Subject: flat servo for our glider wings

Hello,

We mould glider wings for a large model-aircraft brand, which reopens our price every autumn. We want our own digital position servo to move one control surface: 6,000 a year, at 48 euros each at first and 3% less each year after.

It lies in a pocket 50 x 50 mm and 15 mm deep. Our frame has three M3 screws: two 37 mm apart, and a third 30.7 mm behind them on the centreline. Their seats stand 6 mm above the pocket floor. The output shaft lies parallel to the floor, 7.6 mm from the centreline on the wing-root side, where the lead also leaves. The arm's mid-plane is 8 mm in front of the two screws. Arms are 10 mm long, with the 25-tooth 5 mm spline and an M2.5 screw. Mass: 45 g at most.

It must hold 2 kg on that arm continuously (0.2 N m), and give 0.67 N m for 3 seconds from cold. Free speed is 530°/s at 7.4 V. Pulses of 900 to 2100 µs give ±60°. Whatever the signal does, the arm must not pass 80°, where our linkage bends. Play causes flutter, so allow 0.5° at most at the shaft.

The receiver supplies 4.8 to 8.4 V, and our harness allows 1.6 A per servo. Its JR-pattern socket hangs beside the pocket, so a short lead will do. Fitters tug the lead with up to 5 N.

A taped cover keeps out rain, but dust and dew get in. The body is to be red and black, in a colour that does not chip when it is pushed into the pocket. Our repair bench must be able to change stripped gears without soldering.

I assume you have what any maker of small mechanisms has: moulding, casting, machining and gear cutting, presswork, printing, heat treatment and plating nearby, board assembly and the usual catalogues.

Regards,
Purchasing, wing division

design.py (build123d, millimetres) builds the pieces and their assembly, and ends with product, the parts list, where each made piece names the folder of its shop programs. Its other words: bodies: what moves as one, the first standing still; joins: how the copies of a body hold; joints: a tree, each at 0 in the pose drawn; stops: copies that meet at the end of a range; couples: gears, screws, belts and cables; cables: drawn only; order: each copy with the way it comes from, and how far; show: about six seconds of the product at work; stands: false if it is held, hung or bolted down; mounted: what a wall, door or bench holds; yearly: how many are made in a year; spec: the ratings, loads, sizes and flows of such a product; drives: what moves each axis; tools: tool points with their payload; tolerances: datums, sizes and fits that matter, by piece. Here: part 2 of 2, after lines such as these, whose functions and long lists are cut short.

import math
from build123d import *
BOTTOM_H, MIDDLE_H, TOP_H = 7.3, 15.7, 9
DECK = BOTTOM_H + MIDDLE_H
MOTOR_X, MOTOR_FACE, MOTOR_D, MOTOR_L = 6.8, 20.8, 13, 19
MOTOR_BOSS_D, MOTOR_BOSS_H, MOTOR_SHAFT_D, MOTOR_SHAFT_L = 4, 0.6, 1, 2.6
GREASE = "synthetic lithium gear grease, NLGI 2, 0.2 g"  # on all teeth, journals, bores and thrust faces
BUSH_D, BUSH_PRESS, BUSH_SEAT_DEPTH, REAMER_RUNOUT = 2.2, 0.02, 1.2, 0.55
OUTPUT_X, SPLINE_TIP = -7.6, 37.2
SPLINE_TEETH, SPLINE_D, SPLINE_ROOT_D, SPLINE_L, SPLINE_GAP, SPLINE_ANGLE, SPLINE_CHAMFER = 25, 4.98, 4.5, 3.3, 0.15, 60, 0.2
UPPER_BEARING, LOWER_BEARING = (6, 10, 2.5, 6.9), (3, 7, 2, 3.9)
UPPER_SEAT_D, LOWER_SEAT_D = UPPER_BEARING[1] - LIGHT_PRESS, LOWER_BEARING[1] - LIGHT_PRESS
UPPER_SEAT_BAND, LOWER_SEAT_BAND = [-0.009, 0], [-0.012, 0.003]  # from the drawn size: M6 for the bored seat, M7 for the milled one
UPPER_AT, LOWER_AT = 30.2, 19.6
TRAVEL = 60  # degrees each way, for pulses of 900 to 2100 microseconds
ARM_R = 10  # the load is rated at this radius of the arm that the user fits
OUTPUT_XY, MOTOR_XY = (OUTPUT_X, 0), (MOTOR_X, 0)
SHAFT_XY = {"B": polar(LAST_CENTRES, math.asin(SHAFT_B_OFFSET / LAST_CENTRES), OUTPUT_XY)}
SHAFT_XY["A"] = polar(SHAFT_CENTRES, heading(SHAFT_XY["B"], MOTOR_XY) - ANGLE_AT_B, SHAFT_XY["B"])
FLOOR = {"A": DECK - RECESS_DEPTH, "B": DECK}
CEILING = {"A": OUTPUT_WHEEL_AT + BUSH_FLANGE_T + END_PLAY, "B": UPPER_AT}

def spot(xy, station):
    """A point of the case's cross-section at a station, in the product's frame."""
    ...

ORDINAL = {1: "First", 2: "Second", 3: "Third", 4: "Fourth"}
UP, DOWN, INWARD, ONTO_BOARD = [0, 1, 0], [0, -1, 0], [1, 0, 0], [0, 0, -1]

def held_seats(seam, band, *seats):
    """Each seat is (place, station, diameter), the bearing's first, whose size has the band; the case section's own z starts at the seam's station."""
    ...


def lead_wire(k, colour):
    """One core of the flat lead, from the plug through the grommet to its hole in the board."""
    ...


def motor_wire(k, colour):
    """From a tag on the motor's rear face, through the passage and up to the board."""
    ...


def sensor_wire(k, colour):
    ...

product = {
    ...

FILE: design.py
    # 25,000 rpm / 282 = 530 degrees a second. The board limits the current to 1.4 A at any supply: 3.8 mNm x 282 x 0.71 (greased) = 0.76 Nm at stall.
    # The controller reads the current and backs off when the winding would overheat, by firmware that is not part of this design
    "drives": [{"joint": "output", "by": ["Motor-1", "Motor rotor-1"], "rated": 0.2, "peak": 0.67, "speed": 530, "brake": False}],
    "tools": [{"on": "Output gear-1", "at": spot((OUTPUT_X + ARM_R, 0), SPLINE_TIP - SPLINE_L / 2), "payload_kg": 2}],
    # Rail VBAT, 4.8 to 8.4 V (7.4 V rated), 1.4 A at most: from the receiver, by the plug's red and brown wires to J1.
    # Rail 3V3, 10 mA: from regulator U2, for controller U1 and the potentiometer.
    # Motor: bridge Q1 to Q4 (10 A) behind gate driver U3, by the red and black wires from J2. Like inputs brake it; no state of them shorts the supply.
    # Motor current: from shunt R2, through R3 to an analogue input of U1 and to its comparator, which ends each pulse at 1.4 A.
    # Potentiometer: analogue input of U1, by three wires from J3; R4 pulls a lifted wiper out of range, which stops the motor.
    # Command pulse: the orange wire, through R1 to the timer gate of U1. There is no brake or stop button; pulling the plug cuts the drive.
    "cables": [
        *[lead_wire(k, colour) for k, colour in ((-1, "#5a2a1e"), (0, "#d8281e"), (1, "#f5a623"))],
        *[motor_wire(k, colour) for k, colour in enumerate(("red", "black"))],
        *[sensor_wire(k, colour) for k, colour in enumerate(("black", "white", "red"))],
    ],
    "order": [
        {"put": ["Middle case-1"]},
        # The press closes a bush's bore, so each is reamed to size in its seat; the chips are washed out before bearing and motor go in
        {"put": ["Bush A-1", "Bush B-1"], "from": UP, "travel": 3},
        {"put": ["Lower bearing outer ring-1", "Lower bearing inner ring-1"], "from": UP, "travel": 5},
        {"group": "motor", "steps": [{"put": ["Motor-1", "Motor rotor-1"]}, {"put": ["Motor pinion-1"], "from": UP, "travel": 4}]},
        {"put": ["@motor"], "from": DOWN, "travel": 20},
        # Each gear is greased as it goes in; the journals of gears 3 and 4 pass through gears 1 and 2 into the bushes
        *[step for n, name in ORDINAL.items() for step in (
            {"group": f"gear {n}", "steps": [{"put": [f"{name} pinion-1"]}, {"put": [f"{name} wheel-1"], "from": DOWN, "travel": 6}]},
            {"put": [f"@gear {n}"], "from": UP, "travel": 12, "grease": GREASE})],
        {"put": ["Output gear-1"], "from": UP, "travel": 15, "grease": GREASE},
        {"group": "top", "steps": [
            {"put": ["Top case-1"]},
            # These bushes too are reamed to size after pressing, then washed and greased
            {"put": ["Bush A-2", "Bush B-2"], "from": DOWN, "travel": 10, "grease": GREASE},
            {"put": ["Upper bearing outer ring-1", "Upper bearing inner ring-1"], "from": DOWN, "travel": 11}]},
        {"put": ["@top"], "from": UP, "travel": 16},
        {"put": [f"Top screw-{k}" for k in (1, 2, 3, 4)], "from": UP, "travel": 15},
        {"put": ["Potentiometer-1", "Potentiometer rotor-1"], "from": DOWN, "travel": 16},
        {"group": "clip", "steps": [{"put": ["Sensor clip-1"]}, {"put": ["Sensor pad-1"], "from": UP, "travel": 3}]},
        {"put": ["@clip"], "from": DOWN, "travel": 14},
        {"put": ["Clip screw-1"], "from": DOWN, "travel": 16},
        # The lead is threaded through the grommet and all wires are soldered before the board goes in; the wires are drawn only
        {"put": ["Control board-1"], "from": DOWN, "travel": 16},
        {"put": ["Grommet-1"], "from": DOWN, "travel": 8},
        {"group": "bottom", "steps": [{"put": ["Bottom case-1"]}, {"put": ["Insulating film-1"], "from": UP, "travel": 8}]},
        {"put": ["@bottom"], "from": DOWN, "travel": 9},
        {"put": [f"Bottom screw-{k}" for k in (1, 2, 3, 4)], "from": DOWN, "travel": 13},
        {"put": ["Plug-1"], "from": [-1, 0, 0], "travel": 10},
    ],
    "show": [
        {"move": {"output": TRAVEL}, "seconds": 1.2},
        {"move": {"output": -TRAVEL}, "seconds": 2},
        {"move": {"output": TRAVEL / 3}, "seconds": 1.2},
        {"move": {"output": -TRAVEL / 3}, "seconds": 0.9},
        {"move": {"output": 0}, "seconds": 0.7},
    ],
    "tolerances": {
        "Middle case": held_seats(BOTTOM_H, LOWER_SEAT_BAND, (OUTPUT_XY, LOWER_AT + LOWER_BEARING[2] / 2, LOWER_SEAT_D), (MOTOR_XY, MOTOR_FACE + MOTOR_BOSS_H, MOTOR_BOSS_D),
                                  *[(xy, FLOOR[shaft] - BUSH_SEAT_DEPTH / 2, BUSH_D) for shaft, xy in SHAFT_XY.items()]),
        "Top case": held_seats(DECK, UPPER_SEAT_BAND, (OUTPUT_XY, UPPER_AT + UPPER_BEARING[2] / 2, UPPER_SEAT_D),
                               *[(xy, CEILING[shaft] + BUSH_SEAT_DEPTH / 2, BUSH_D) for shaft, xy in SHAFT_XY.items()]),
    },
    "stands": False,
    "mounted": ["Top case-1", "Bottom case-1"],
    "spec": {
        "grams": 33,
        "volts": 7.4,
        "loads": [{"joint": "output", "newton_metres": 0.67}],
    },
}
